**Hand-over after the visit to the rental firm**

They hire out equipment to parcel depots, farms and care homes. Their customers' staff lose days to back strain, so they want a powered exoskeleton for the lower back: worn on trunk and thighs, it helps the wearer lift and hold a stoop. They would take 150 a year. Units change hands weekly, get thrown into vans and come back sweaty.

**What it must do**
- Give 17 N·m at each hip, held, and 30 N·m for a few seconds, at up to 250°/s.
- Press on each thigh with about 7.5 kg at the held value.
- Follow the thigh from 130° forward to 25° back of the trunk. The wearer must walk freely, also when power fails.
- Last an eight-hour shift on one charge, at two lifts a minute with two seconds of full help each.
- Work from 0 to 40 °C. Nothing beside the body may pass 48 °C.
- Stay under 60 V DC.
- Have a stop control in reach of the hand that doesn't rely on software.

**Who wears it**
- People of 160 to 180 cm and 50 to 80 kg, with thighs of 480 to 540 mm and waists of 820 to 970 mm round. One size for all.

**Limits**
- 7.4 kg ready to wear.
- 480 mm wide at most, for the depot aisles.
- Sweat, dust and a damp cloth, but no hosing down.

**Upkeep**
- Pads behind the back come off without tools between hires.
- The energy store is changed by hand.
- A fault at one hip is cured in their own workshop within an hour, by exchange.

**Money**
- They compare us with the price of a few weeks' sick leave. We need a build cost below €4,000 at this volume.

Processes and suppliers are open.

The designer's answer:

**What the numbers ask of the body's lever**

1. **The thigh is pushed 231 mm below the hip.** 7.5 kg is 73.6 N, and 17 N·m / 73.6 N = 0.231 m. At 30 N·m the push is 130 N. These two cases size everything from pad to back.

2. **Each hip has its own motor, and the joint has no brake.** Walking moves the legs in opposite senses, so one shared drive would need a differential. Current holds a stoop, and without current the leg turns the gears backward. A single-start worm of 30:1 would be compact, but it locks against the leg when power fails.

**Getting 17 N·m into a narrow suit**

3. **The motor lies across the hip axis.** It is a 60 mm servo, 84 mm long with its encoder cap. Placed on the hip axis outside the joint, two of them would add 168 mm to a suit that is already 497 mm wide. Here each lies between the legs of the frame's hip loop, pointing up and rearward at 45°.

4. **Two gear stages give 29.9:1.** A 17-tooth steel pinion turns a 96-tooth face gear (5.65:1). A 17-tooth sun then drives four planets in a 73-tooth ring (5.29:1).
   - Torque: 0.64 N·m × 29.9 × 0.9 = 17.2 N·m.
   - Peak: the inverter's 10 A against 5.5 A rated gives about 31 N·m.
   - Speed: 250°/s needs 1,250 rpm of the motor's 3,000.

5. **Face gear, planets and rings are moulded in PA6-GF30.** That saves mass, and 1,200 planets a year carry a mould. Four planets share the load: 17 N·m / 28.1 mm / 4 = 151 N on each pin. Three would take 202 N each. Pinion and sun, whose few teeth work most, are case-hardened steel. A small ball bearing 0.1 mm behind the face gear's rim catches it when the pinion pushes it away.

6. **Two sealed 40 × 52 × 7 bearings carry the output.** The push acts 99 mm inboard of them and their middles are 9.5 mm apart. At peak, 130 N × 99 / 9.5 gives about 1.4 kN on a bearing rated at 3.4 kN.

7. **Polyurethane-buffered pins stop the lever 5° past each end of the range.** The 30 mm wide fork meets an 18 mm buffer at radius 48 when it is asin(24/48) = 30° from the pin. That is 135° forward and 30° back.

**Carrying the torque to back and thigh**

8. **The frame is a bent 19 × 2.5 mm aluminium tube on each side.** It loops round the hip and ends in a sheet-metal rail beside the spine. If one leg of the loop took all 17 N·m, the section drilled for a drive boss would see 38 MPa, and 67 MPa at the peak of 30 N·m; a 1.5 mm wall would see 53 and 94 MPa, which is much for welds. Fatigue of the welds at 960 lifts a shift has still to be worked out, and may ask for a thicker wall at the bosses. Magnesium would take a third off about 0.95 kg of frame and arm tube, some 0.3 kg. The cost aim decides for aluminium, which common shops bend and weld.

9. **The thigh arm passes behind the leg.** A bar in front would meet the box being lifted. The 19 × 1.5 mm tube leaves the hip rearward, turns down and crosses behind the thigh; a band takes the pull round to a pad and shell in front. Beyond its glued plug the tube sees about 53 MPa at the held push and 94 MPa at the peak, where 6063-T6 yields at about 170. The unwelded arm can be thinner than the frame.

10. **Each cuff rocks ±15° on the arm's end**, so the pad lies flat on the thigh.

**One suit, many wearers**

11. **Two springy ABS bridges join the halves.** A rigid back plate would fix the hip width. The 4 mm sheet, bent to an omega, lets the halves open. There is no hinge for spreading the legs; bridges and straps give instead.

12. **Length is kept in webbing.** The cuff's buckle strap holds spare length in three layers, a tongue keeps the buckle off the leg, and sliders set the shoulder straps. Back cushions, waist pads and hip pads sit on hook-and-loop tape.

**Power, leads and the stop**

13. **Thirteen 18650 cells in series make 48.1 V**, and 54.6 V when full. They store 13 × 3.7 V × 3 Ah = 144 Wh. The battery slides into the left housing from the side and is held by a thumb catch.

14. **Controller and inverters sit in the right housing.** Both inverters press on the aluminium back plate through thermal pads. A slit conduit between the housings takes the battery leads and the left hip's leads. All leads stay on the trunk, so none bends with a joint.

15. **The stop button has two contacts.** One opens the enable line of the gate drivers and the other takes the 48 V off both inverters. It sits above the right hip and stands 3 mm prouder than the knobs.

**Making 150 a year**

- Tubes: bent soft, drilled in a jig; the frame is welded, then aged and painted.
- Rails, anchors, wing plates: 2 mm 5052 sheet, cut by laser; rails and anchors are bent, with flanges that a press brake can reach.
- Gear cases, motor mounts, levers: milled 6061, with inside corners rounded for the cutter. A casting die would serve only 300 of each.
- Carriers, shafts, pins: turned; gears hobbed or moulded.
- Housings, hip caps, drive covers, thigh shells: injection moulded with drafted walls, because they are large and take the knocks.
- Small covers, motor guards, battery case, saddles, control box: sintered PA12, with no tool to pay for.
- Cushions: foam blown in moulds. Other pads and webbing: cut and sewn.
- Bought: motors, bearings, cells, protection module, connectors, buckles, screws.

**Assembly and service**

1. Join each tube to its rail and back plate, then join the halves by the bridges.
2. Fit boards and battery holder.
3. Build each drive aside: carrier and planets into the outer case, sun shaft and face gear into the inner, close, then shim, lever, sensor, motor and roller.
4. Screw each drive to six bosses on its loop, which are faced level after welding. Add cover, arm, cap and saddle.
5. Lead the cables through, plug them in the open, screw the guards over the motors, and close housings and conduit.
6. Add cuffs, cushions and harness, then the battery.

For service, the hip cap comes off and the arm is unscrewed from the lever. On the left, the drive's six screws are then undone through recesses in the cover. On the right the cover comes off first, because the control box stands over one of them. The drive leaves as a unit once its motor guard, held by two screws, is off and its leads are unplugged.

**Check against the brief**

| Target | Verdict |
|---|---|
| 17 N·m held, 30 N·m peak, 250°/s | speed met, 1,250 of 3,000 rpm; torque not yet shown, since 17.2 N·m assumes 90 % efficiency, and below 89 % the motor or the ratio must grow; efficiency, tooth life and how long 17 N·m can be held before the assist fades are to be tested |
| 7.5 kg on each thigh | not yet shown: 17 / 0.231 = 74 N, which hangs on the same efficiency |
| 130° forward, 25° back | met, stops at 135° and 30° |
| Free without power | no brake or worm; drag to be tested |
| Eight hours | to be tested: 32 minutes of full push at an estimated 4 A × 48.1 V = 192 W use 103 Wh, which leaves 5 W for the electronics. Aged or cold cells give less, so their capacity at 0 °C must be measured, and the battery enlarged if it falls short |
| 0 to 40 °C, 48 °C beside the body | to be tested. Assist fades as the windings go from 45 to 55 °C, so on a 40 °C day a held stoop soon loses help. A guard with open edges parts each motor from the body by 11.5 mm of air, so that the fade can start hotter; how much hotter is to be tested, also at the gear case and at the back plate, which takes the inverters' heat |
| Under 60 V | met at full charge, 54.6 V; what the motors feed back onto a full battery is to be tested |
| Stop without software | met by the wiring, through two contacts; to be tested |
| 160 to 180 cm, 50 to 80 kg; thighs and waists | to be tried on; the webbing is estimated to span 425 to 600 mm and 730 to 1,080 mm |
| 7.4 kg | missed: the pieces add up to about 8.4 kg, with 0.02 kg of motor guards. Lighter motors and thinner gear cases must save the kilogram; their strength, heat and price have to be worked out |
| 480 mm wide | missed: 497 mm over left hip cap and control box with the bridges at rest, and wide hips spread them further. Flatter drives must bring arms, caps and control box inward, by 17 mm in all plus that spread, which has to be measured; room for gears, bearings and the arm's swing over the loop is still to be shown |
| Sweat, dust, damp cloth | to be tested; openings are lined, but no ingress rating is claimed. Drop tests must show whether hip caps and control box, which stand out furthest, survive being thrown into vans |
| Back pads off without tools | met: the four back cushions peel off, and so do the waist pads, whose ends lie behind the back; sewn to their belt, which is screwed on, they would need a tool |
| Battery changed by hand | met, the thumb bends the catch by its 1.7 mm barb and the same hand draws the battery out |
| Hip exchanged within an hour | to be tested |
| €4,000 | not costed; served by aluminium tube, moulds only for gears, cushions and large shells, and sintered small pieces. Prices for parts, moulds and labour at 150 a year have to be added up before release |

The mass is the main trade-off: aluminium, a full-size battery and two complete drives cost the extra kilogram.

The model that follows still lacks the lighter and flatter drives. I won't release it until they are settled.

design.py (build123d, millimetres) builds the pieces and their assembly, and ends with product, the parts list, where each made piece names the folder of its shop programs. Its other words: bodies: what moves as one, the first standing still; joins: how the copies of a body hold; joints: a tree, each at 0 in the pose drawn; stops: copies that meet at the end of a range; couples: gears, screws, belts and cables; cables: drawn only; order: each copy with the way it comes from, and how far; show: about six seconds of the product at work; stands: false if it is held, hung or bolted down; yearly: how many are made in a year; spec: the ratings, loads, sizes and flows of such a product; drives: what moves each axis; tools: tool points with their payload. Part 1 of 4:

FILE: design.py
"""Lumbar assist suit AWN-03B: a tube frame worn on the back, with a geared servo motor at each hip."""

import functools
import itertools
import math

from build123d import *

# The trunk's axes: X rearward, Y to the wearer's right, Z up the back, origin between the hips.

# ---- Pose and ranges
HIP_HEIGHT = 236.6  # above the lowest point of the cuffs
LEAN = 15  # the trunk, forward of upright
FLEXION = 65  # each thigh, forward of the trunk
FLEXION_MOST, EXTENSION_MOST = 130, 25
SWIVEL = 15  # each cuff, either way
LEFT, RIGHT = -1, 1
SIDES = (LEFT, RIGHT)

TUBE_D = 19
FRAME_WALL, ARM_WALL = 2.5, 1.5  # the frame is welded, and so thicker than the thigh arms
TUBE_Y = 191  # the plane of the hip loop
LOOP_R, CORNER_R = 81, 60
POD_TILT = 45  # the loop's legs, rearward of the back's direction
BACK_X = 146  # front face of rails and wing plates
SHEET_T = 2
TUBE_DEPTH = SHEET_T + TUBE_D / 2
TOP_BOLT, FOOT_BOLT, TUBE_END = (40, 441), (39, 70), 7.5  # the tube runs on so far past its bolts
PLATE_BOSS_YS = (83, 113)
PLUG_PLAY, PLUG_L, PLUG_COLLAR = 0.2, 15, (18, 1)  # glued into the tube's ends, where bolts clamp it
FRAME_PLUG_D, ARM_PLUG_D = (TUBE_D - 2 * wall - PLUG_PLAY for wall in (FRAME_WALL, ARM_WALL))
PLUG_JIG_HOLE, PLUG_JIG_INSET = (3, 4), 2.7  # a pin of the gluing jig clocks the plug here, so far inside its shank
POD_SCREW_XS = (5, 46, 75)
BOSS_D, BOSS_L, BOSS_THREAD, BOSS_PLAY = 10, 20, 15, 0.1
BOSS_COLLAR_D, BOSS_SHANK = 12, 14  # of the drive's bosses, which stand on the tube
POD_SPACER = (5.3, 10, 6)  # lifts a screw's head to the cover's top, so that no finger enters the scallop under the passing arm
WIRE_D, WIRE_R, WIRE_SPAN, WIRE_LEG = 5, 8, 72, 17  # strap loops
STRAP_LOOP_XS = (51, 196)

# ---- The back; its axes: x to the right, y up, z rearward from BACK_X
RAIL_X, RAIL_EDGE, RAIL_BEND_R, RAIL_GAP = 25, 67, 2, 19.3
RAIL_BOTTOM, RAIL_TOP, RAIL_LIP = 56, 450, 46
RAIL_FLAT = RAIL_X + SHEET_T + RAIL_BEND_R  # where the flanges leave the bends
RAIL_REAR = SHEET_T + RAIL_GAP
RAIL_FRONT_EDGE = [(RAIL_EDGE, RAIL_BOTTOM), (RAIL_EDGE, 424), (48, RAIL_TOP)]
ANCHOR_Y, ANCHOR_EDGE, ANCHOR_ANGLE, ANCHOR_L = 457, 69, 60, 23
ANCHOR_Z, ANCHOR_FOOT, ANCHOR_SCREW = RAIL_REAR + SHEET_T, 330, (37.5, 343)
ANCHOR_SLOT, ANCHOR_SLOT_AT = (31, 4), (49, 11)
RAIL_REAR_EDGE = [(RAIL_LIP, RAIL_BOTTOM), (RAIL_LIP, 80), (38, 90), (38, 232), (43, 240), (43, 290), (RAIL_LIP, ANCHOR_FOOT), (RAIL_LIP, RAIL_TOP)]
RAIL_HOLE_D, RAIL_HOLE_X, RAIL_HOLE_YS = 20, 50, range(143, 394, 50)
BRIDGE_T, BRIDGE_W, BRIDGE_U, BRIDGE_DEPTH, BRIDGE_R = 4, 66, 30, 27, 4
UPPER_BRIDGE, LOWER_BRIDGE = (289, 433), (80, 114)
BRIDGE_CORNER, WASHERS = 33, {4: (4.3, 12, 1), 5: (5.3, 15, 1)}  # ISO 7093
UPPER_SCREW_YS, LOWER_SCREW_YS, BELT_SCREW_Y = (318, 368), (89, 105), 159
CLINCH_HOLE, STANDOFF_HOLE = 5.4, 4.2
CUSHION_T, CUSHION_X, CUSHION_BEVEL, CUSHION_POCKET = 12, 11, 8, (13, 3.5)  # the pockets take the bridges' screws
LINER_T, LINER_EDGE = 1.5, [(29.5, 96), (71, 96), (71, 272), (62, 272), (62, 259), (29.5, 259)]  # behind the rail's holes and its seam with the plate
RAIL_PLUG_SCREW, RAIL_PLUG_YS, RAIL_PLUG_XS = (38, 268), (262, 272.5, 277), (44.4, 49)  # shuts the channel where it enters the housing
SEAL_SIZE, SEAL_AT = (8, 204, 2.5), (164, 9)  # foam tape between the rail's web and the housing
GUIDE_AT, GUIDE_FOOT, GUIDE_BAR, GUIDE_SLOT, GUIDE_SCREWS, GUIDE_SEAT = (165, 195), (48, 16, 3), (45, 11, 8), (26, 2.5), 35, 5
WALL = 2  # of the plastic housings
INSIDE_R = WALL / 2  # where two moulded walls meet; the far side of the corner has one wall more
HOUSING_X, HOUSING_Y = (21, 178), (80, 243)
HOUSING_DEPTHS, HOUSING_EDGE_R = (45.5, 53, 52), 11  # at its inner side, crown and outer side
HOUSING_CROWN_X = 130
RELIEF, RELIEF_DEPTH = [(180, 216, 0), (70, 216, 2), (70, 198, 2), (134, 186, 60), (140, 78, 0), (180, 78, 0)], 0.7  # on the battery housing's back
SHOULDER_Y, SHOULDER_DEPTHS, SHOULDER_EDGE_R = 276, (35, 28), 5
EAR_XS, EAR_HALF = (169, 146), 13  # the ear of housing and plate that holds the diagonal tube
SKIRT_EDGE, SKIRT_DEPTH = [(HOUSING_X[0], 52), (119, 39), (134, HOUSING_Y[0])], 33
CHEEK = [(SHEET_T, 120), (-26, 150), (-24, 212), (SHEET_T, 230)]
GLAND_X, GLAND_Y, GLAND_DEPTH, GLAND_EDGE_R, GLAND_SOCKET = (66, 126), (59, 99), 52, 8, 12
CONDUIT_D, CONDUIT_BORE, CONDUIT_Y, CONDUIT_Z, CONDUIT_TOP, CONDUIT_R = 15, 13, 72, 41, 150, 13
RAIL_SCREW, PLATE_SCREWS, CORNER_SCREWS = (56, 266), [(82, 264), (78, 85), (141, 89)], [(157, 264), (143, 295)]
COLUMN_D, INSERT_D, INSERT_L = 9, 5, 6
CORNER_COVER_T, CORNER_SEAT = 7, 4
TIE_W, TIE_T, TIE_HEAD, LOOM_D = 2.5, 1, (5, 3.6, 4.7), 10.6  # cable ties inside the housings keep the leads from being pulled out
GROMMET_AT, GROMMET_HOLE, GROMMET_BORE, GROMMET_D, GROMMET_LIP = (112, 80), 16, 12, 21, 2

# ---- Battery: 13 cells 18650 in series, in seven rows
CELL_D, CELL_L, CELL_PITCH, CELL_ROWS = 18.4, 65, 18.7, 7
STRIP_T, STRIP_W, STRIP_L = 0.2, 8, 25
BATTERY_L, BATTERY_W, BATTERY_T, BATTERY_WALL = 140.5, 134.5, 23, 1.5
BATTERY_AT = (39.5, 164, 6)  # its inner end, middle and front face
BATTERY_PLAY, WINDOW_PLAY, NOSE, FLARE = 0.3, 0.6, (2, 1.2), 1.2  # the lead-ins of the battery's nose and of the mouth that takes it
CELL_X, CELL_Z, CELL_BAY = 3.5, 11.2, 18.7  # a bay for IEC 61960 size 18650
CRADLE_XS = (18, 52, 86, 120)
DOCK_Y, DOCK_Z = 3 * CELL_PITCH, 7
DOCK_SIZE, DOCK_SCREWS, DOCK_DEPTH, DOCK_WALL = (14, 16, 9), 24, 7, 2.5
BARRIER_X, BARRIER_T, LEAD_D, LEAD_Z = 134.8, 1, 2.4, 19.2  # a wall keeps the return lead, of 1.3 mm2, off the cell strips
FUSE, VENT_Y, VENT = (6, 12, 5), 40, (5, 10, 0.3)
CATCH_ROOT, CATCH_W, CATCH_T, CATCH_GAP, CATCH_BARB, CATCH_PLAY = 92, 24, 3, 3, 1.7, 0.6
KEY_RIB, GRIP_L, GRIP_W = (10, 4, 2.5), 11, 60  # the rib (start, width, height) stops a battery that is upside down at the mouth
HOLDER_X, HOLDER_ROOF, HOLDER_LEDGE, HOLDER_BRIDGE = (40, 174), 3, 4, 4
HOLDER_LUG_XS, HOLDER_PEG_XS, HOLDER_PEG = ((92, 124), (92, 160)), (80, 166), (4, 1.6)  # along its lower and its upper side
TAPPING_BOSS, TAPPING_HOLE, TAPPING_CLEAR = 7.5, 2.3, 3.2

# ---- Boards
BOARD_T, BOARD_HOLE, BOARD_INSET, BOARD_CORNER = 1.6, 3.2, 4, 2
INVERTER_SIZE, CONTROLLER_SIZE = (96, 62), (96, 80)
BOARD_X, INVERTER_YS, CONTROLLER_Y = 122, (127, 199), 190
STANDOFF_L, PILLAR_L, PILLAR_THREAD = 8, 20, 6
INVERTER_PLUGS = {"supply": -18.5, "motor": -7, "control": 13}  # along its inner edge
CONTROLLER_SIDE_PLUGS = {"left supply": -17, "right supply": -7.5, "left control": 6, "right control": 23.5}
CONTROLLER_FOOT_PLUGS = {"battery": -33, "left encoder": -19, "left sensor": -6.2, "right encoder": 6.6, "right sensor": 19.4, "box": 32.8}
HEAT_PAD_SIZE, HEAT_PAD_AT = (52, 14, 7), (12, -9)  # squeezed to 6
SENSOR_SIZE, SENSOR_X, SENSOR_HOLE_AT = (18, 38), -40.5, (-3, 14)
HALL_R, HALL_ANGLE, HALL_WINDOW = 37.5, 22.5, 7  # two linear Hall sensors, where the ring's axial field has its flat crest of 35 mT

# ---- Hip drive
DRIVE_Y = 174
MODULE, PRESSURE_ANGLE = 1.25, 20
PINION_TEETH, FACE_TEETH, SUN_TEETH, PLANET_TEETH, RING_TEETH = 17, 96, 17, 28, 73
STEEL_BACKLASH, RESIN_BACKLASH = 0.05, 0.15
ROOT_FILLET, TOOTH_SHIFT = 0.5, 0.3  # the planets' teeth, which are bent both ways, are so much thicker, and those of sun and ring thinner
FACE_RATIO, PLANET_RATIO = FACE_TEETH / PINION_TEETH, 1 + RING_TEETH / SUN_TEETH
PLANET_ANGLES = (0, 88, 180, 268)  # sun and ring mesh alike at every 4 degrees; four planets keep the roots under 30 MPa at the rated torque
PLANETS, PLANET_R = len(PLANET_ANGLES), MODULE * (SUN_TEETH + PLANET_TEETH) / 2
SUN_BEARING, PLANET_BEARING, HIP_BEARING = (8, 10.6, 16, 5), (8, 12.5, 22, 7), (40, 44.2, 52, 7)  # bore, inner ring, outside, width: 688, 608, 6808
CASE_D, CASE_BORE, CASE_H, CASE_FLOOR = 140, 135, 35, 2.5
CASE_FILLET = 6.5
EDGE_BREAK = 0.3  # on cut edges that a hand meets
LUG_R, LUG_D, LUG_T, LUG_ANGLES = 74.5, 10, 7, range(60, 301, 60)
NECK_X, NECK_W, NECK_BORE, NECK_WALL = 76, 60, 29, 12
TAIL_Z, TAIL_BOSS_D, TAIL_BOSS_H, TAIL_HOLE = 1.5, 22, 6, 13
MOTOR_Z = 18
MOUNT_T, MOUNT_SPIGOT, MOUNT_BORE, MOUNT_SCREW_AT, MOUNT_SEAT, MOUNT_SEAT_D = 10, 3, 25, (8, 18), 4.4, 8.5
MOTOR_W, MOTOR_L, MOTOR_FLANGE, MOTOR_TAIL = 60, 72, 6.5, 12
MOTOR_PILOT, MOTOR_PILOT_L, MOTOR_PCD, MOTOR_SHAFT, MOTOR_SHAFT_L, MOTOR_FLAT = 50, 3, 70, 11, 29, 5
MOTOR_TORQUE, MOTOR_X = 0.64, NECK_X + MOUNT_T
POWER_PLUG_Z, ENCODER_PLUG_Z, PLUG_H = 26, 60, 11
PINION_W, PINION_L, PINION_HUB, PINION_SCREW_Z = 11, 22, 18, 17
FACE_Z, FACE_WEB, FACE_RADII, FACE_ADDENDUM = 3.3, 2.5, (59.5, 66), 1.1
FACE_HUB_R, FACE_HUB_Z, FACE_PILOT, FACE_PCD = 20.5, 3.2, 20, 32
FACE_RIBS, FACE_RIB_T, FACE_RIB_TOP, FACE_RIB_R = 12, 1.8, 7, 54
ROLLER, ROLLER_GAP = (4, 6.9, 13, 5), 0.1  # a bearing 624 behind the mesh takes the pinion's 51 N of thrust
ROLLER_COLLAR_D, ROLLER_COLLAR = 6, 1  # bears on the inner ring alone, and sets the roller in the middle of its slot
ROLLER_X, ROLLER_SLOT, ROLLER_BLOCK, ROLLER_SCREW_Y = 62, (18, 6.4), (8, 33, 7.5), 12.5
SHAFT_FLANGE_D, SHAFT_FLANGE_T, SHAFT_SHOULDER_D, SHAFT_L = 40, 3, 10, 28.5
SUN_Z, SUN_W, SUN_BORE = 13.5, 11, 10
KEY_W, KEY_L, KEY_DEPTH, KEY_RELIEF = 3, 10, 1.8, 0.2
GEAR_Z, GEAR_W = 15, 8
PLANET_LIP, PLANET_LIP_D, PLANET_PRESS = 2, 19.5, 0.09  # the lip is shut in between bearing and carrier
PRESS, PIN_PRESS = 0.02, 0.04  # interference of ground bearings and dowels, and of the turned planet pins
PIN_COLLAR_D, CLIP = 11, (6, 12, 0.7)  # DIN 6799: groove, outside, thickness
RING_D, RING_SEAT_D, RING_PILOT, RING_PILOT_H = 101, 104, 98, 1.5
RING_SCREW_R, RING_EAR_D, RING_SCREWS = 52.5, 7, 6
CARRIER_Z, CARRIER_D, CARRIER_T, CARRIER_SHOULDER_D, CARRIER_BORE = 25, 70, 5.5, 43, 13
MAGNET, MAGNET_Z, MAGNET_GLUE = (66, 72, 5), 29, 0.1
HIP_BEARING_ZS, HIP_RIB_D, HIP_SPACER = (31.5, 41), 49, (40.1, 44)
HUB_END, HUB_PCD, HUB_DOWEL, DOWEL_PLAY = 50, 25, (4, 10), 0.1
PLATE_T, REGISTER_H, HIP_BOSS_D, HIP_BOSS_TOP = 3, 1.5, 59, 47.5
PLATE_TOP = CASE_H + PLATE_T
PLATE_EDGE, PLATE_EAR_D, PLATE_WINDOW = 83, 11.4, (22, 62, 58)
STOP_R, STOP_ANGLES, STOP_LOBE, STOP_PIN, BUFFER = 48, (0, 135, 225), 14, (6, 20), (18, 9)
STOP_FLOOR, BUFFER_BORE = 37.5, 5.6  # the buffer is stretched over its pin
LEVER_Z, LEVER_LAND, LEVER_LAND_D, LEVER_D, LEVER_TOP = 48.3, 0.7, 44, 46, 56
FORK_X, FORK_W, FORK_TOP, FORK_PLAY, FORK_LEAD_IN = (17, 56), 30, 65.5, 0.1, 0.8
FORK_ROOT_R = 3  # the cheeks' backs run out into the hub in this radius
FORK_SCREW_XS, ARM_PLUG_L = (28.5, 38.5), 48  # the screws cross the arm deep in the fork, where half of its moment has left it
SLOT_X, SLOT_R = 20, 3.2
COVER_R, COVER_L, COVER_Z, COVER_WALL, COVER_EDGE_R, COVER_HOLE = 87, 63, (27.2, 50), 1.8, 4, 117
COVER_SCREW_R, COVER_SCREW_ANGLES, COVER_SEAT, NOTCH_D = 63.5, (35, 145, 215, 325), 4, 12.4
RAMP_X, RAMP_KNEE, RAMP_WALL, RAMP_SCREW_AT, RAMP_SEAT = 30, 58, 1.6, (70, 24.5), 3
HIP_PAD_D, HIP_PAD_T = 136, 3
GUARD_T, GUARD_PLAY, GUARD_HALF, GUARD_SCREW_Y = 2, 0.5, 21, 14  # the motor guard clears the plugs by its play, and is narrow enough for the leads to pass
GUARD_LEG = (128.5, 132.5)  # between the plugs; it keeps a knock off them
CAP_Z, CAP_WALL, CAP_SEAT, CAP_WELL, CAP_BLEND = 50.6, 1.8, 66, 14, 9
CAP_FEET_R, CAP_RIB_T, CAP_RIB_Z, CAP_RIB_ANGLES = 21, 1, 58.5, (54, 90, 135, 180, 225, 270, 306)  # a ring that stands on the lever, and ribs over the stops
CAP_DOME = [(82.5, 0), (75, 10.3), (40, 19), (0, 20.5)]  # three tangent arcs
CAP_RIDGE = [(11, 11, 18), (25, 22, 21.4), (45, 27, 22.2), (65, 25, 22.2), (82, 18.5, 22.4), (98, 14, 22.4)]  # x, half width, height
BOX_X, BOX_Y, BOX_H = (56, 152), (-88, -62), 26
BOX_SCREWS, BOX_CABLE, BOX_CABLE_HOLE = [(65, -68), (106, -67)], (90, -70.5), 12.5  # the hole passes the leads' plug
PANEL_SCREW_XS, BUTTON_X, KNOB_XS = (61, 147), 77, (103, 130)
CONTROL_BUSH, CONTROL_TAB = 7, 7.8  # of a 16 mm potentiometer

# ---- Thigh arm and cuff, with the leg straight
ARM_Y, ARM_ANGLE, ARM_START, ARM_OUT, ARM_DOWN, ARM_R = 234.5, 75, 23, 145, 200, 45
ARM_Z = ARM_Y - DRIVE_Y
CUFF_Y, CUFF_R, BAND_T, BAND_W, BAND_GAP = 115, 70, 4, 90, 6
SADDLE_T, SADDLE_ANGLE, SLEEVE_D, SLEEVE_L, SLEEVE_PLAY = 3.5, 25, 25.5, 44, 0.3
SWIVEL_PIN, BAND_SCREW_Z, BAND_SEAT, BAND_SQUEEZE = (5, 26), 33, 3.5, 1.5
TONGUE_ANGLE, BAND_PAD, BAND_PAD_ANGLE = 44, (76, 64, 3, 12), 225  # the pad: degrees, height, thickness, corner
STITCH_D, SADDLE_STITCH_EDGE, SHELL_STITCH_ANGLES, SHELL_STITCH_Z = 2, 4, (28, 37, 46), 20
THIGH_PAD_T = 5
THIGH_PAD = [(0, 79), (13, 75), (26, 63), (39, 53), (52, 47), (65, 44), (78, 40)]  # degrees from the front, half height
SHELL_T, SHELL_CROWN, SHELL_BACK = 2.5, 8, 26
SHELL_LAND = 40  # behind each recess the wall ends here in a land, before it thins out on the band
SHELL_EDGE = [(0, 68), (22, 63), (46, 47), (66, 37), (73, 20), (74, 0)]  # across, up
SHELL_RECESS = [(28, -40, 6), (62, -24, 12), (62, 24, 12), (28, 40, 6)]
BUCKLE_TURN = 22  # rearward of the thigh's outer side

# ---- Harness
WEB_T, NARROW, WIDE, PAD_T = 1.5, 25, 50, 5
BAR_D, WRAP_R = 4, 2.8
WEB_SQUEEZED = 1  # under a washer
BUCKLES = {NARROW: (21, 8), WIDE: (32, 10)}  # half distance of the bars, thickness
CHEST_AT, CHEST_FRONT, CHEST_FLAT, CHEST_R, STRAP_YAW = 190, 214, 40, 50, 12
SHOULDER_PAD_W, SHOULDER_R, SHOULDER_REACH, SIDE_STRAP_L = 45, 75, 140, 350
WAIST_Z, WAIST_Y, WAIST_FRONT, WAIST_RS = 142, 147, -85, (50, 70)
WAIST_PAD_Z, WAIST_PAD_W = 157, 80
HIP_TIE_AT = 66
# Spare webbing: the cuffs open from 425 to 600 round, the waist belt goes from 730 to 1080, and the chest belt gives and takes 160
TAIL_L, TUCK_L, FOLD_R, FOLD_L, WAIST_TAIL_ANGLE, WAIST_PAD_ANGLE = 105, 80, 2.3, 68, 125, 135

# ISO 273 clearance holes, and tap drills
CLEAR = {3: 3.4, 4: 4.5, 5: 5.5}
CORE = {3: 2.5, 4: 3.3, 5: 4.2}
PITCH = {3: 0.5, 4: 0.7, 5: 0.8}
DRAFT, BOSS_DRAFT, SHUT_OFF = 2, 0.6, 3.5  # degrees: on moulded walls, on their bosses, and where steel shuts on steel
CUT = Mode.SUBTRACT


# ======================================================================== Geometry


def sin(a):
    return math.sin(math.radians(a))


def cos(a):
    return math.cos(math.radians(a))


def tan(a):
    return math.tan(math.radians(a))


def polar(r, a):
    return r * cos(a), r * sin(a)


def mirrored(points):
    return [(x, y * side) for x, y in points for side in SIDES]


def corners(x, y):
    return [(i * x, j * y) for i in SIDES for j in SIDES]


def on_pod(along, across, y):
    """A point in the trunk's axes, along the hip loop's legs and across them toward the lower one."""
    return Vector(along * sin(POD_TILT) + across * cos(POD_TILT), y, along * cos(POD_TILT) - across * sin(POD_TILT))


def rounds(d, z0, z1, at=((0, 0),), mode=Mode.ADD, on=Plane.XY):
    """Cylinders from z0 to z1 at each of the places on a plane."""
    with Locations(*[on.location * Pos(x, y, (z0 + z1) / 2) for x, y in at]):
        Cylinder(d / 2, abs(z1 - z0), mode=mode)


def drafted(d, z0, z1, at=((0, 0),), mode=Mode.ADD, draft=DRAFT):
    """Pins or bosses that measure d at z0 and narrow toward z1; a negative draft widens them."""
    radii = d / 2, d / 2 - abs(z1 - z0) * tan(draft)
    with Locations(*[(x, y, (z0 + z1) / 2) for x, y in at]):
        Cone(*radii[:: 1 if z1 > z0 else -1], abs(z1 - z0), mode=mode)


def block(xs, ys, zs, mode=Mode.ADD):
    """A box between two values on each axis."""
    with Locations((sum(xs) / 2, sum(ys) / 2, sum(zs) / 2)):
        Box(*(abs(b - a) for a, b in (xs, ys, zs)), mode=mode)


def tapped(m, z, depth, at, on=Plane.XY):
    """Blind threads from the level z, upward if depth is positive, with three pitches of core hole beyond."""
    rounds(m, z, z + depth, at, CUT, on)
    rounds(CORE[m], z, z + depth + math.copysign(3 * PITCH[m], depth), at, CUT, on)


def lead_in(d, z, way, size=0.4, at=((0, 0),), on=Plane.XY):
    """A chamfer at the mouth of a bore that goes up (way 1) or down (-1) from the level z."""
    with Locations(*[on.location * Pos(x, y, z + way * size / 2) for x, y in at]):
        Cone(*(d / 2 + size, d / 2)[::way], size, mode=CUT)


def outline(points, radius=0, on=Plane.XY, inset=0, kind=Kind.ARC):
    """A polygon with rounded corners, as a sketch; a third value in a point is that corner's own radius."""
    flat = [p[:2] for p in points]
    area = sum(a[0] * b[1] - b[0] * a[1] for a, b in zip(flat, flat[1:] + flat[:1]))
    with BuildSketch(on) as sketch:
        Polygon(*(flat if area > 0 else flat[::-1]), align=None)
        for p in points:
            if r := p[2] if len(p) > 2 else radius:
                fillet(sketch.vertices().sort_by_distance((*p[:2], 0))[0], r)
        if inset:
            offset(amount=-inset, kind=kind)
    return sketch.sketch


def tapered(points, radius, z0, z1, inset=0, under=0):
    """A drafted prism: the outline holds at z0 and narrows toward z1; it may begin further under."""
    with BuildPart() as prism:
        extrude(outline(points, radius, Plane.XY.offset(z0 - under), inset - under * tan(DRAFT), Kind.INTERSECTION), z1 - z0 + under, taper=DRAFT)
    return prism.part


def turned(profile):
    """A body of revolution about Z, from (diameter, z) points."""
    with BuildPart() as part:
        revolve(outline([(d / 2, z) for d, z in profile], on=Plane.XZ), Axis.Z)
    return part.part


def ring(bore, outside, height):
    with BuildPart() as part:
        rounds(outside, 0, height)
        rounds(bore, 0, height, mode=CUT)
    return part.part


def other_hand(piece, about):
    with BuildPart() as part:
        add(piece)
        mirror(about=about, mode=Mode.REPLACE)
    return part.part


def bend_plan(points, radii):
    """Straights and bends of a tube through corner points: [(start, heading, length)], [(angle, radius, toward)]."""
    ways = [(b - a).normalized() for a, b in zip(points, points[1:])]
    bends = [(a.get_angle(b), r, (b - a * a.dot(b)).normalized()) for a, b, r in zip(ways, ways[1:], radii)]
    cuts = [0, *(r * tan(angle / 2) for angle, r, _ in bends), 0]
    return [(a + way * c0, way, (b - a).length - c0 - c1) for a, b, way, c0, c1 in zip(points, points[1:], ways, cuts, cuts[1:])], bends


def bent(points, radii, d, wall=0):
    """A tube or rod bent through corner points."""
    straights, bends = bend_plan(points, radii)
    with BuildPart() as tube:
        with BuildLine() as path:
            for (start, way, length), after in zip(straights, [*straights[1:], None]):
                if length > 1e-6:
                    Line(start, start + way * length)
                if after:
                    TangentArc(start + way * length, after[0], tangent=way)
        with BuildSketch(Plane(points[0], x_dir=bends[0][2], z_dir=straights[0][1])):
            Circle(d / 2)
            if wall:
                Circle(d / 2 - wall, mode=CUT)
        sweep(path=path.wire())
    return tube.part


def strap_runs(pulleys, left=0):
    """The straight runs (from, to, heading) of a strap over pulleys (x, y, radius), moved to its left; a positive radius turns it left."""
    runs = []
    for (x0, y0, r0), (x1, y1, r1) in zip(pulleys, pulleys[1:]):
        heading = math.degrees(math.atan2(y1 - y0, x1 - x0) - math.asin((r1 - r0) / math.hypot(x1 - x0, y1 - y0)))
        right = Vector(sin(heading), -cos(heading))
        runs.append((Vector(x0, y0) + right * (r0 - left), Vector(x1, y1) + right * (r1 - left), heading))
    return runs


def strap_section(pulleys, thickness):
    """The edge view of a strap, as a sketch."""
    edges = [strap_runs(pulleys, side * thickness / 2) for side in SIDES]
    with BuildSketch() as section:
        with BuildLine():
            for runs in edges:
                for (start, end, heading), after in zip(runs, [*runs[1:], None]):
                    Line(start, end)
                    if after:
                        TangentArc(end, after[0], tangent=polar(1, heading))
            Line(edges[0][0][0], edges[1][0][0])
            Line(edges[0][-1][1], edges[1][-1][1])
        make_face()
    return section.sketch


def strap(pulleys, thickness, width):
    with BuildPart() as part:
        extrude(strap_section(pulleys, thickness), width / 2, both=True)
    return part.part


def gear_section(teeth, backlash, internal=False, root_fillet=0):
    """Involute teeth, one centred on +X. For an internal gear this is the room inside its teeth."""
    pitch_r = MODULE * teeth / 2
    base_r = pitch_r * cos(PRESSURE_ANGLE)
    root_r, tip_r = (pitch_r - 0.85 * MODULE, pitch_r + 1.25 * MODULE) if internal else (pitch_r - 1.25 * MODULE, pitch_r + MODULE)

    def involute(r):
        angle = math.acos(min(base_r / r, 1))
        return math.degrees(math.tan(angle) - angle)

    def half(r):
        return 90 / teeth + math.degrees((backlash if internal else -backlash) / (2 * pitch_r)) + involute(pitch_r) - involute(r)

    foot_r = max(base_r, root_r)
    flank = (foot_r, foot_r + 0.4 * (tip_r - foot_r), tip_r)
    edges = []
    for centre in (360 * k / teeth for k in range(teeth)):
        for side in SIDES:
            edges.append(Edge.make_three_point_arc(*(polar(r, centre + side * half(r)) for r in flank)))
            if foot_r > root_r:
                edges.append(Edge.make_line(*(polar(r, centre + side * half(foot_r)) for r in (root_r, foot_r))))
        edges.append(Edge.make_line(*(polar(tip_r, centre + side * half(tip_r)) for side in SIDES)))
        edges.append(Edge.make_line(polar(root_r, centre + half(foot_r)), polar(root_r, centre + 360 / teeth - half(foot_r))))
    section, roots = Face(Wire(edges)), tip_r if internal else root_r
    return section.fillet_2d(root_fillet, [v for v in section.vertices() if abs(math.hypot(v.X, v.Y) - roots) < 0.01]) if root_fillet else section


# ======================================================================== Frame

TUBE_X = BACK_X + TUBE_DEPTH
UPPER_CORNER = on_pod((TUBE_X + LOOP_R * cos(POD_TILT)) / sin(POD_TILT), -LOOP_R, TUBE_Y)
LOWER_CORNER = on_pod((TUBE_X - LOOP_R * cos(POD_TILT)) / sin(POD_TILT), LOOP_R, TUBE_Y)
DIAGONAL = (Vector(TUBE_X, *TOP_BOLT) - UPPER_CORNER).normalized()
FOOT = (Vector(TUBE_X, *FOOT_BOLT) - LOWER_CORNER).normalized()


def on_diagonal(y, aside=0):
    """A point of the back's plane beside the diagonal tube."""
    p = UPPER_CORNER + DIAGONAL * ((y - TUBE_Y) / DIAGONAL.Y)
    return p.Y + aside * DIAGONAL.Z, p.Z - aside * DIAGONAL.Y


def on_foot(y):
    """A point of the back's plane on the tube's lower end."""
    return y, (LOWER_CORNER + FOOT * ((y - TUBE_Y) / FOOT.Y)).Z


FRAME_PATH = [Vector(TUBE_X, *TOP_BOLT) + DIAGONAL * TUBE_END, UPPER_CORNER, on_pod(-LOOP_R, -LOOP_R, TUBE_Y), on_pod(-LOOP_R, LOOP_R, TUBE_Y), LOWER_CORNER, Vector(TUBE_X, *FOOT_BOLT) + FOOT * TUBE_END]
FRAME_RADII = [CORNER_R, LOOP_R, LOOP_R, CORNER_R]
PLATE_BOSSES = [on_foot(y) for y in PLATE_BOSS_YS]
FRAME_BOLTS = [TOP_BOLT, FOOT_BOLT]
TUBE_ENDS = [DIAGONAL, FOOT]
POD_SCREWS = mirrored([(x, LOOP_R) for x in POD_SCREW_XS])
WIRE_HOLES = [(x + end * WIRE_SPAN / 2, -LOOP_R) for x in STRAP_LOOP_XS for end in SIDES]
WIRE_PATH = [Vector(-WIRE_SPAN / 2, 0, WIRE_LEG), Vector(-WIRE_SPAN / 2, 0, 0), Vector(WIRE_SPAN / 2, 0, 0), Vector(WIRE_SPAN / 2, 0, WIRE_LEG)]
WIRE_Y = TUBE_Y - TUBE_D / 2 - WIRE_R
BACK_PLANE = Plane((BACK_X, 0, 0), x_dir=(0, 1, 0), z_dir=(1, 0, 0))


def pod_plane(side, y=DRIVE_Y):
    return Plane((0, side * y, 0), x_dir=on_pod(1, 0, 0), z_dir=(0, side, 0))


def make_right_frame_tube():
    with BuildPart() as tube:
        add(bent(FRAME_PATH, FRAME_RADII, TUBE_D, FRAME_WALL))
        rounds(CLEAR[5], 0, 2 * TUBE_DEPTH, FRAME_BOLTS, CUT, BACK_PLANE)
        rounds(BOSS_D, 0, 2 * TUBE_DEPTH, PLATE_BOSSES, CUT, BACK_PLANE)
        rounds(BOSS_D, 0, TUBE_D, POD_SCREWS, CUT, pod_plane(RIGHT, TUBE_Y))
        rounds(WIRE_D + BOSS_PLAY, -TUBE_D, 0, WIRE_HOLES, CUT, pod_plane(RIGHT, TUBE_Y))
    return tube.part


def make_left_frame_tube():
    return other_hand(make_right_frame_tube(), Plane.XZ)


def make_tube_boss():
    """Welded through both walls of the frame tube; the wing plate is screwed to two of them."""
    with BuildPart() as boss:
        rounds(BOSS_D - BOSS_PLAY, -BOSS_L, 0)
        chamfer(boss.edges().filter_by(GeomType.CIRCLE), 0.4)
        rounds(CORE[5], -BOSS_L, 0, mode=CUT)
        rounds(5, -BOSS_THREAD, 0, mode=CUT)
    return boss.part


BOSS_COLLAR = CASE_H - (TUBE_Y - DRIVE_Y) - TUBE_D / 2
DRIVE_BOSS_L = BOSS_COLLAR + BOSS_SHANK
DRIVE_BOSS_PROFILE = [(BOSS_D - BOSS_PLAY - 0.8, -DRIVE_BOSS_L), (BOSS_D - BOSS_PLAY, 0.4 - DRIVE_BOSS_L), (BOSS_D - BOSS_PLAY, -BOSS_COLLAR), (BOSS_COLLAR_D, -BOSS_COLLAR), (BOSS_COLLAR_D, 0)]


def make_drive_boss():
    """Its collar stands on the frame tube; the six under a drive are faced to one level after welding."""
    with BuildPart() as boss:
        add(turned([(CORE[5], -DRIVE_BOSS_L), *DRIVE_BOSS_PROFILE, (CORE[5], 0)]))
        rounds(5, -BOSS_THREAD, 0, mode=CUT)
    return boss.part


def plug_profile(shank, length):
    collar_d, collar = PLUG_COLLAR
    return [(shank - 1.2, -length), (shank, 0.6 - length), (shank, 0), (collar_d, 0), (collar_d, collar)]


def plug(shank, length, d, levels):
    """Fills a tube where screws cross it, so that they clamp solid metal; z = 0 is the tube's end."""
    (jig_d, jig_depth), top = PLUG_JIG_HOLE, PLUG_COLLAR[1]
    with BuildPart() as part:
        add(turned([(0, -length), *plug_profile(shank, length), (0, top)]))
        rounds(d, -shank, shank, [(0, z) for z in levels], CUT, Plane.YZ)
        with Locations((0, shank / 2 - PLUG_JIG_INSET, top)):
            add(turned([(0, 0), (jig_d, 0), (jig_d, 0.3 * jig_d - jig_depth), (0, -jig_depth)]), mode=CUT)
    return part.part


def make_frame_plug():
    return plug(FRAME_PLUG_D, PLUG_L, CLEAR[5], [-TUBE_END])


def make_strap_loop():
    return bent(WIRE_PATH, [WIRE_R, WIRE_R], WIRE_D)


BRIDGE_SCREWS, BELT_SCREWS = [(RAIL_HOLE_X, y) for y in (*UPPER_SCREW_YS, *LOWER_SCREW_YS)], [(RAIL_HOLE_X, BELT_SCREW_Y)]
RAIL_NUTS = BRIDGE_SCREWS + BELT_SCREWS
ANCHOR_AXIS = Axis((0, ANCHOR_Y, ANCHOR_Z - RAIL_BEND_R), (-1, 0, 0))
ANCHOR_PLANE = Plane(Pos(ANCHOR_AXIS.position) * Rot(-ANCHOR_ANGLE, 0, 0) * Pos(0, 0, RAIL_BEND_R))


def rail_front():
    """The front flange, with its holes."""
    with BuildSketch() as flange:
        add(outline([(RAIL_FLAT, RAIL_BOTTOM, 0), *RAIL_FRONT_EDGE, (RAIL_FLAT, RAIL_TOP, 0)], 4))
        for d, places in ((RAIL_HOLE_D, [(RAIL_HOLE_X, y) for y in RAIL_HOLE_YS]), (CLINCH_HOLE, RAIL_NUTS), (CLEAR[5], [TOP_BOLT, FOOT_BOLT]), (CLEAR[4], [RAIL_SCREW]), (TAPPING_CLEAR, [RAIL_PLUG_SCREW])):
            with Locations(*places):
                Circle(d / 2, mode=CUT)
    return flange.sketch


def rail_rear():
    """The rear flange, cut back where the battery passes."""
    with BuildSketch() as flange:
        add(outline([(RAIL_FLAT, RAIL_BOTTOM, 0), *RAIL_REAR_EDGE, (RAIL_FLAT, RAIL_TOP, 0)], 4))
        for d, places in ((CLEAR[5], [TOP_BOLT, FOOT_BOLT]), (CLINCH_HOLE, [ANCHOR_SCREW])):
            with Locations(*places):
                Circle(d / 2, mode=CUT)
    return flange.sketch


def anchor_flare():
    with BuildSketch() as flare:
        edge = [(RAIL_LIP, ANCHOR_FOOT, 3), (RAIL_LIP + 6, 395, 200), (ANCHOR_EDGE, ANCHOR_Y - 8, 15), (ANCHOR_EDGE, ANCHOR_Y)]
        add(outline([(RAIL_FLAT, ANCHOR_FOOT, 3), *edge, (RAIL_FLAT, ANCHOR_Y)]))
        for d, place in ((CLEAR[5], TOP_BOLT), (CLEAR[4], ANCHOR_SCREW)):
            with Locations(place):
                Circle(d / 2, mode=CUT)
    return flare.sketch


def anchor_tab():
    """The anchor's top, with a slot for 25 mm webbing."""
    with BuildSketch() as tab:
        add(outline([(RAIL_FLAT, 0, 0), (ANCHOR_EDGE, 0, 0), (ANCHOR_EDGE, ANCHOR_L - 7), (RAIL_FLAT, ANCHOR_L)], 4))
        with Locations(ANCHOR_SLOT_AT):
            SlotOverall(*ANCHOR_SLOT, rotation=-STRAP_YAW, mode=CUT)
    return tab.sketch


def make_right_rail():
    inner = RAIL_X + SHEET_T
    with BuildPart() as rail:
        base = Plane.XZ.offset(-RAIL_TOP)
        extrude(outline([(RAIL_FLAT + 1, 0, 0), (RAIL_X, 0), (RAIL_X, RAIL_REAR + SHEET_T), (RAIL_FLAT + 1, RAIL_REAR + SHEET_T, 0)], RAIL_BEND_R + SHEET_T, base), RAIL_TOP - RAIL_BOTTOM)
        extrude(outline([(RAIL_FLAT + 1, SHEET_T, 0), (inner, SHEET_T), (inner, RAIL_REAR), (RAIL_FLAT + 1, RAIL_REAR, 0)], RAIL_BEND_R, base), RAIL_TOP - RAIL_BOTTOM, mode=CUT)
        extrude(rail_front(), SHEET_T)
        extrude(Plane.XY.offset(RAIL_REAR) * rail_rear(), SHEET_T)
    return rail.part


def make_left_rail():
    return other_hand(make_right_rail(), Plane.YZ)


def liner_section():
    with BuildSketch() as section:
        add(outline(LINER_EDGE, 2))
        with Locations(*[(x, y) for x, y in RAIL_NUTS if LINER_EDGE[0][1] < y < LINER_EDGE[-1][1]]):
            Circle(4.2, mode=CUT)
    return section.sketch


def make_rail_liner():
    """Keeps sweat and fingers out of the housing; turned over, it serves the left side."""
    with BuildPart() as liner:
        extrude(liner_section(), LINER_T, dir=(0, 0, 1))
    return liner.part


RAIL_PLUG_T = RAIL_GAP - 0.2


def make_rail_plug():
    """Bedded in sealant; its shoulder laps behind the housing's notch. Turned over, it serves the left side."""
    web, (neck, shoulder), (low, step, top) = RAIL_X + SHEET_T + 0.1, RAIL_PLUG_XS, RAIL_PLUG_YS
    with BuildPart() as plug:
        extrude(outline([(web, low), (shoulder, low), (shoulder, step), (neck, step), (neck, top), (web, top)]), RAIL_PLUG_T)
        fillet(plug.faces().sort_by(Axis.X)[0].edges().filter_by(Axis.Y), RAIL_BEND_R + 0.2)
        rounds(TAPPING_HOLE, 0, RAIL_PLUG_T, [RAIL_PLUG_SCREW], CUT)
    return plug.part


def make_right_shoulder_anchor():
    # The rail's flared top is a piece of its own, since no punch reaches so deep into the channel
    with BuildPart() as anchor:
        extrude(Plane.XY.offset(ANCHOR_Z) * anchor_flare(), SHEET_T)
        revolve(anchor.faces().sort_by(Axis.Y)[-1], ANCHOR_AXIS, ANCHOR_ANGLE)
        extrude(ANCHOR_PLANE * anchor_tab(), SHEET_T)
    return anchor.part


def make_left_shoulder_anchor():
    return other_hand(make_right_shoulder_anchor(), Plane.YZ)


EAR = [on_diagonal(EAR_XS[0], -EAR_HALF), on_diagonal(EAR_XS[0], EAR_HALF), on_diagonal(EAR_XS[1], EAR_HALF), on_diagonal(EAR_XS[1], -EAR_HALF)]
WING_X, WING_FOOT = RAIL_EDGE + 0.5, 46
WING_EDGE = [(172, 262, 30), (*EAR[0], 3), (*EAR[1], 6), (*EAR[2], 6), (112, SHOULDER_Y, 40)]


def board_holes(size):
    return corners(size[0] / 2 - BOARD_INSET, size[1] / 2 - BOARD_INSET)


INVERTER_HOLES = [(BOARD_X + x, at + y) for at in INVERTER_YS for x, y in board_holes(INVERTER_SIZE)]
PILLARS = [(BOARD_X + x, CONTROLLER_Y + y) for x, y in board_holes(CONTROLLER_SIZE)]
INVERTER_SCREWS = [p for p in INVERTER_HOLES if p not in PILLARS]
BAY_HALF, BAY_REAR = BATTERY_W / 2 + BATTERY_PLAY, BATTERY_AT[2] + BATTERY_T + BATTERY_PLAY
HOLDER_LUGS = [(x, BATTERY_AT[1] + side * (BAY_HALF + TAPPING_BOSS / 2 + 0.5)) for side, xs in zip(SIDES, HOLDER_LUG_XS) for x in xs]
HOLDER_PEGS = [(x, BATTERY_AT[1] + side * (BAY_HALF + (WALL - HOLDER_LEDGE) / 2)) for side, x in zip(SIDES, HOLDER_PEG_XS)]
GUIDE_HOLES = [(GUIDE_AT[0], GUIDE_AT[1] + end * GUIDE_SCREWS / 2) for end in SIDES]


def wing_plate(side):
    """The flat of a wing plate; the left one carries the battery, the right one the boards, whose heat it takes."""
    inner, outer = WING_X, HOUSING_X[1] - WALL - 0.8
    with BuildSketch() as plate:
        add(outline([(inner, WING_FOOT, 2), (*SKIRT_EDGE[1], 6), (*SKIRT_EDGE[2], 4), (outer, HOUSING_Y[0], 10), (outer, HOUSING_Y[1], 20), *WING_EDGE, (inner, SHOULDER_Y, 2)]))
        for d, places in ((CLEAR[5], PLATE_BOSSES), (CLEAR[4], PLATE_SCREWS + CORNER_SCREWS), (GROMMET_HOLE, [GROMMET_AT]), (TAPPING_HOLE, GUIDE_HOLES)):
            with Locations(*places):
                Circle(d / 2, mode=CUT)
        if side == RIGHT:
            with Locations(*INVERTER_HOLES):
                Circle(STANDOFF_HOLE / 2, mode=CUT)
        else:
            with Locations(*HOLDER_LUGS):
                Circle(TAPPING_CLEAR / 2, mode=CUT)
            with Locations(*HOLDER_PEGS):
                Circle(HOLDER_PEG[0] / 2 + 0.15, mode=CUT)
            mirror(about=Plane.YZ, mode=Mode.REPLACE)
    return plate.sketch


def make_right_wing_plate():
    with BuildPart() as plate:
        extrude(wing_plate(RIGHT), SHEET_T, dir=(0, 0, 1))
    return plate.part


def make_left_wing_plate():
    with BuildPart() as plate:
        extrude(wing_plate(LEFT), SHEET_T, dir=(0, 0, 1))
    return plate.part


def make_strap_guide():
    """An oval bar on the wing plate's front, with a way for 25 mm webbing."""
    screws = mirrored([(0, GUIDE_SCREWS / 2)])
    with BuildPart() as guide:
        for length, width, height in (GUIDE_FOOT, GUIDE_BAR):
            with BuildSketch():
                SlotOverall(length, width, rotation=90)
            extrude(amount=height)
        fillet(guide.faces().sort_by(Axis.Z)[-1].edges(), 1.2)
        block((-GUIDE_FOOT[1], GUIDE_FOOT[1]), (-GUIDE_SLOT[0] / 2, GUIDE_SLOT[0] / 2), (GUIDE_FOOT[2], GUIDE_FOOT[2] + GUIDE_SLOT[1]), CUT)
        rounds(TAPPING_CLEAR, 0, GUIDE_SEAT, screws, CUT)
        rounds(6, GUIDE_SEAT, GUIDE_BAR[2], screws, CUT)
    return guide.part


BRIDGE_LEG = (BRIDGE_U - BRIDGE_T) / 2
BRIDGE_KNEE = BRIDGE_R + BRIDGE_T / 2
BRIDGE_PATH = [(-BRIDGE_W, -BRIDGE_T / 2, 0), (-BRIDGE_LEG - BRIDGE_KNEE, BRIDGE_R, BRIDGE_KNEE), (0, BRIDGE_DEPTH - BRIDGE_U / 2, -BRIDGE_LEG), (BRIDGE_LEG + BRIDGE_KNEE, BRIDGE_R, BRIDGE_KNEE), (BRIDGE_W, -BRIDGE_T / 2, 0)]


def bridge(span, screw_ys, corner):
    """A springy omega of plastic sheet between the two rails; its origin is level with its middle."""
    half, middle = (span[1] - span[0]) / 2, sum(span) / 2
    with BuildPart() as part:
        extrude(Plane.XZ * strap_section(BRIDGE_PATH, BRIDGE_T), half, both=True)
        for side in SIDES if corner else ():
            extrude(outline([(side * BRIDGE_W, half - corner), (side * BRIDGE_W, half), (side * (BRIDGE_W - corner), half)]), -BRIDGE_T, mode=CUT)
        places = [(side * RAIL_HOLE_X, y - middle) for side in SIDES for y in screw_ys]
        rounds(CLEAR[4], -BRIDGE_T, 0, places, CUT)
    return part.part


def make_upper_bridge():
    return bridge(UPPER_BRIDGE, UPPER_SCREW_YS, BRIDGE_CORNER)


def make_lower_bridge():
    return bridge(LOWER_BRIDGE, LOWER_SCREW_YS, 0)


def cushion_pockets(span, screw_ys):
    return [(RAIL_HOLE_X - (BRIDGE_W + CUSHION_X) / 2, y - sum(span) / 2) for y in screw_ys]


def cushion(span, screw_ys, corner):
    """A bevelled foam cushion that stands on z = 0."""
    x, y = (BRIDGE_W - CUSHION_X) / 2, (span[1] - span[0]) / 2
    top = [(x, y - corner), (x - corner, y)] if corner else [(x, y)]
    with BuildPart() as part:
        extrude(outline([(-x, -y), (x, -y), *top, (-x, y)], CUSHION_BEVEL + 1), CUSHION_T, taper=3)
        chamfer(part.faces().sort_by(Axis.Z)[-1].edges(), CUSHION_BEVEL - 1)
        drafted(CUSHION_POCKET[0], 0, CUSHION_POCKET[1], cushion_pockets(span, screw_ys), CUT)
    return part.part


def make_left_back_cushion():
    return cushion(UPPER_BRIDGE, UPPER_SCREW_YS, BRIDGE_CORNER)


def make_right_back_cushion():
    return other_hand(make_left_back_cushion(), Plane.YZ)


def make_lumbar_cushion():
    return cushion(LOWER_BRIDGE, LOWER_SCREW_YS, 0)


# ======================================================================== Back housings and battery


CHEEK_REACH = SHEET_T - min(depth for depth, _ in CHEEK) + 1


def under_crown(inset):
    """All that lies under the housing's arched back."""
    with BuildPart() as vault:
        with BuildSketch(Plane.XZ):
            with BuildLine():
                crown = [(x, depth - inset) for x, depth in zip((HOUSING_X[0] - 2, HOUSING_CROWN_X, HOUSING_X[1] + 2), HOUSING_DEPTHS)]
                ThreePointArc(*crown)
                Polyline(crown[0], (crown[0][0], -2 * CHEEK_REACH), (crown[-1][0], -2 * CHEEK_REACH), crown[-1])
            make_face()
        extrude(amount=SHOULDER_Y, dir=(0, 1, 0))
    return vault.part


@functools.cache
def housing_body(inset):
    """The skin of the right housing, or with an inset the room inside it; it runs on past the open front."""
    (x0, x1), (y0, y1), high = HOUSING_X, HOUSING_Y, HOUSING_Y[0] + 20
    with BuildPart() as box:
        add(tapered([(x0, y0), (x1, y0), (x1, y1), (x0, y1)], 0, SHEET_T, HOUSING_DEPTHS[1] + 5, inset, CHEEK_REACH + inset))
        add(under_crown(inset), mode=Mode.INTERSECT)
        fillet([e for e in box.edges() if e.center().Z > 0 and e.center().X > x0 + 10], HOUSING_EDGE_R - inset)
        fillet([e for e in box.edges() if e.center().Z > 0 and e.center().X < x0 + 10], SHOULDER_EDGE_R - inset)
    with BuildPart() as wing:
        points = [(x0, y1 - 30), (x1 - 1, y1 - 30), (x1 - 1, y1, 20), *WING_EDGE, (x0, SHOULDER_Y, 7)]
        add(tapered(points, 0, SHEET_T, HOUSING_DEPTHS[0], inset, 1 + inset))
        slope = (SHOULDER_DEPTHS[0] - SHOULDER_DEPTHS[1]) / (EAR[2][1] - y1)
        split(bisect_by=Plane((0, y1, SHOULDER_DEPTHS[0] - inset), z_dir=(0, slope, 1)), keep=Keep.BOTTOM)
        fillet([e for e in wing.faces().sort_by(Axis.Z)[-1].edges() if e.center().Y > y1 - 25], SHOULDER_EDGE_R - inset)
    with BuildPart() as skirt:
        points = [(*SKIRT_EDGE[0], 7), (*SKIRT_EDGE[1], 7), (SKIRT_EDGE[2][0] + 7, high), (x0, high)]
        add(tapered(points, 0, SHEET_T, SKIRT_DEPTH - inset, inset, 1 + inset))
        fillet([e for e in skirt.faces().sort_by(Axis.Z)[-1].edges() if e.center().Y < high - 10], SHOULDER_EDGE_R - inset)
    with BuildPart() as gland:
        (mouth, far), (low, top) = GLAND_X, GLAND_Y
        add(tapered([(mouth, low), (far, low), (far, top), (mouth, top)], 0, SHEET_T, GLAND_DEPTH - inset, inset))
        fillet([e for e in gland.edges() if e.center().Z > SKIRT_DEPTH / 2 and e.center().X > mouth + 20], GLAND_EDGE_R - inset)
        fillet([e for e in gland.edges() if e.center().Z > SKIRT_DEPTH / 2 and e.center().X < mouth + 20], INSIDE_R + WALL - inset)
    with BuildPart() as body:
        add(box.part)
        for lobe, crease in ((wing, (y1, SHOULDER_DEPTHS[0])), (skirt, (y0, SKIRT_DEPTH)), (gland, (low, SKIRT_DEPTH))):
            add(lobe.part)
            fillet(body.edges().sort_by_distance((sum(GLAND_X) / 2, *crease))[0], INSIDE_R + inset)  # the blend runs on to both ends of the crease
    return body.part


def housing_front():
    """All that lies before the housing's rim, which runs forward round the cheek."""
    with BuildPart() as front:
        block((-50, 250), (0, 400), (-100, SHEET_T))
        extrude(outline([(y, depth, 0 if depth > 0 else 6) for depth, y in CHEEK], on=Plane.YZ.offset(HOUSING_X[1] - 2 * WALL)), 100, mode=CUT)
    return front.part


def notch(point, way, length, half, high, round_top):
    """A drafted way through the housing's wall, open to the front."""
    plane = Plane((*point, 0), x_dir=(-way.Z, way.Y, 0), z_dir=(way.Y, way.Z, 0))
    shoulder = high - half * (1 - sin(SHUT_OFF)) if round_top else high
    sides = [(-half, shoulder), (-half - shoulder * tan(SHUT_OFF), 0), (half + shoulder * tan(SHUT_OFF), 0), (half, shoulder)]
    with BuildPart() as part:
        with BuildSketch(plane):
            with BuildLine():
                Polyline(*sides, close=not round_top)
                if round_top:
                    ThreePointArc(sides[0], (0, high), sides[-1])
            make_face()
        extrude(amount=length / 2, both=True)
        ends = [(-length / 2 + 1, 0), (length / 2 - 1, 0), (length / 2 - 4, 30), (4 - length / 2, 30)]
        extrude(outline(ends, on=Plane(plane.origin, x_dir=plane.z_dir, z_dir=-plane.x_dir)), 2 * half, both=True, mode=Mode.INTERSECT)
    return part.part


def housing_notches():
    """For both ends of the frame tube, and for the rail."""
    r, rail = TUBE_D / 2 + 0.7, 10
    return [
        notch(on_diagonal(sum(EAR_XS) / 2), DIAGONAL, 76, r, TUBE_DEPTH + r, True), notch(on_foot(SKIRT_EDGE[1][0]), FOOT, 46, r, TUBE_DEPTH + r, True),
        notch((RAIL_X - 0.2 + rail, SHOULDER_Y), Vector(0, 0, 1), 30, rail, RAIL_REAR + SHEET_T + 0.5, False)]


HOUSING_SCREWS = [RAIL_SCREW, *PLATE_SCREWS, *CORNER_SCREWS]
CONDUIT_HOLE = CONDUIT_D + 0.1


@functools.cache
def housing_shell():
    """What both housings share, drawn for the right side."""
    top, seat = HOUSING_DEPTHS[1] + 1, SHEET_T + INSERT_L + 0.5
    with BuildPart() as columns:
        drafted(COLUMN_D, SHEET_T, top, HOUSING_SCREWS, draft=-BOSS_DRAFT)
        add(housing_body(WALL / 2), mode=Mode.INTERSECT)
    with BuildPart() as bores:
        drafted(INSERT_D - 0.2, SHEET_T, top, HOUSING_SCREWS, draft=BOSS_DRAFT)
        rounds(INSERT_D, SHEET_T, seat, HOUSING_SCREWS)
        add(housing_body(WALL), mode=Mode.INTERSECT)
    with BuildPart() as shell:
        add(housing_body(0))
        add([housing_body(WALL), housing_front()], mode=CUT)
        add(columns.part)
        add([bores.part, *housing_notches()], mode=CUT)
    return shell.part

def relief():
    """The sunken panel on the battery housing's back."""
    with BuildPart() as panel:
        extrude(outline(RELIEF, on=Plane.XY.offset(HOUSING_DEPTHS[0])), 20)
        add(under_crown(RELIEF_DEPTH), mode=CUT)
    return panel.part


CATCH_BACK = BATTERY_AT[2] + BATTERY_T + CATCH_GAP + CATCH_T


def battery_window():
    """The way for the battery and its catch, from inside the housing's side outward; it flares through the wall."""
    middle, front, catch, throat = BATTERY_AT[1], BATTERY_AT[2], CATCH_W / 2 + 0.5, HOUSING_X[1] - WALL - 1.5
    half = [(BATTERY_W / 2, front), (BATTERY_W / 2, front + BATTERY_T), (catch, front + BATTERY_T), (catch, CATCH_BACK + CATCH_BARB)]
    edge = [(middle + side * y, z) for side in SIDES for y, z in half[::side]]
    stations = [(throat - 2 * WALL, 0), (throat, 0), (throat + 2 * WALL, FLARE), (throat + 50, FLARE + 1)]
    with BuildPart() as window:
        loft([outline(edge, on=Plane.YZ.offset(x), inset=-WINDOW_PLAY - flare, kind=Kind.INTERSECTION) for x, flare in stations], ruled=True)
    return window.part


def moulded_housing(side):
    """A housing as it leaves the mould."""
    with BuildPart() as housing:
        add(housing_shell())
        if side == LEFT:
            add([relief(), battery_window()], mode=CUT)
            mirror(about=Plane.YZ, mode=Mode.REPLACE)
    return housing.part


def housing(side):
    with BuildPart() as part:
        add(moulded_housing(side))
        rounds(CONDUIT_HOLE, side * GLAND_X[0], side * (GLAND_X[0] + 3 * WALL), [(CONDUIT_Y, CONDUIT_Z)], CUT, Plane.YZ)
    return part.part


def make_controller_housing():
    return housing(RIGHT)


def make_battery_housing():
    return housing(LEFT)


DOCK_X, DOCK_AT = BATTERY_AT[0] - DOCK_DEPTH - DOCK_WALL, (BATTERY_AT[1] + DOCK_Y, BATTERY_AT[2] + DOCK_Z)
DOCK_HOLES, DOCK_HALF = [(DOCK_AT[0] + end * DOCK_SCREWS / 2, DOCK_AT[1]) for end in SIDES], DOCK_SCREWS / 2 + 4


def make_battery_holder():
    # The battery slides in from the side. The holder guides it, carries its plug and takes its catch, so that one piece sets all three
    nose, middle, front = BATTERY_AT
    (inner, outer), back, way = HOLDER_X, BAY_REAR + HOLDER_ROOF, CATCH_BACK
    roof, low, high = inner + 10, SHEET_T + 2.2, RAIL_REAR - 2  # its inner end lies in the rail's channel, over the liner and the nuts
    bay = [(middle + y * BAY_HALF, z) for y, z in ((-1, front - BATTERY_PLAY), (1, front - BATTERY_PLAY), (1, BAY_REAR), (-1, BAY_REAR))]
    with BuildPart() as holder:
        block(HOLDER_X, (middle - BAY_HALF - WALL, middle + BAY_HALF + WALL), (SHEET_T, back))
        block((inner, LINER_EDGE[1][0] + 1), (0, SHOULDER_Y), (0, low), CUT)
        block((inner, roof), (0, SHOULDER_Y), (high, back), CUT)
        rounds(TAPPING_BOSS, SHEET_T, SHEET_T + 10, HOLDER_LUGS)
        rounds(TAPPING_HOLE, SHEET_T, SHEET_T + 10, HOLDER_LUGS, CUT)
        drafted(HOLDER_PEG[0], SHEET_T, SHEET_T - HOLDER_PEG[1], HOLDER_PEGS, draft=5)
        block((nose - 3, roof), (middle - BAY_HALF - WALL, middle - BAY_HALF + 2 * HOLDER_LEDGE), (low, high))  # a stop for the battery's nose
        block((DOCK_X, roof), (DOCK_AT[0] - DOCK_HALF - WALL, DOCK_AT[0] + DOCK_HALF + WALL), (low, high))  # the plug's seat
        block((nose, outer), (middle - BAY_HALF, middle + BAY_HALF), (front - BATTERY_PLAY, BAY_REAR), CUT)
        block((nose, outer), (middle - BAY_HALF + HOLDER_LEDGE, middle + BAY_HALF - HOLDER_LEDGE), (0, front), CUT)
        block((DOCK_X + DOCK_WALL, nose), (DOCK_AT[0] - DOCK_HALF - 0.15, DOCK_AT[0] + DOCK_HALF + 0.15), (DOCK_AT[1] - DOCK_SIZE[2] / 2, high), CUT)
        block((DOCK_X + DOCK_WALL, nose), (middle, DOCK_AT[0]), (DOCK_AT[1] - LEAD_D - 0.6, high), CUT)  # the way of its leads
        rounds(CLEAR[3], DOCK_X, DOCK_X + DOCK_WALL, DOCK_HOLES, CUT, Plane.YZ)
        for y, xs in itertools.product((middle - 40, middle + 40), ((roof + 10, 108), (116, outer - 12))):  # windows save weight
            block(xs, (y - 20, y + 20), (BAY_REAR, back), CUT)
        for x, half in ((roof, CATCH_W), (outer - HOLDER_BRIDGE, BAY_HALF - 8)):  # bridges over the way of rib and catch; the barb drops behind the outer one
            block((x, x + HOLDER_BRIDGE), (middle - half, middle + half), (back, way + HOLDER_ROOF))
        block(HOLDER_X, (middle - CATCH_W / 2 - 1, middle + CATCH_W / 2 + 1), (BAY_REAR, way), CUT)
        loft([outline(bay, on=Plane.YZ.offset(outer - 2 * FLARE)), outline(bay, on=Plane.YZ.offset(outer), inset=-1, kind=Kind.INTERSECTION)], mode=CUT)
        mirror(about=Plane.YZ, mode=Mode.REPLACE)
    return holder.part


def make_right_corner_cover():
    with BuildPart() as cover:
        extrude(outline([(171, 250, 5), (*EAR[0], 8), (*EAR[1], 6), (*EAR[2], 6), (*EAR[3], 20), (131, 262, 12)]), -CORNER_COVER_T)
        fillet(cover.faces().sort_by(Axis.Z)[0].edges(), 4)
        rounds(CLEAR[4], -CORNER_COVER_T, 0, CORNER_SCREWS, CUT)
        rounds(8.5, -CORNER_COVER_T, -CORNER_SEAT, CORNER_SCREWS, CUT)
    return cover.part


def make_left_corner_cover():
    return other_hand(make_right_corner_cover(), Plane.YZ)


CONDUIT_END = GLAND_X[0] + GLAND_SOCKET
CONDUIT_PATH = [Vector(x, y, 0) for x, y in ((-CONDUIT_END, 0), (-CONDUIT_R, 0), (-CONDUIT_R, CONDUIT_TOP - CONDUIT_Y), (CONDUIT_R, CONDUIT_TOP - CONDUIT_Y), (CONDUIT_R, 0), (CONDUIT_END, 0))]
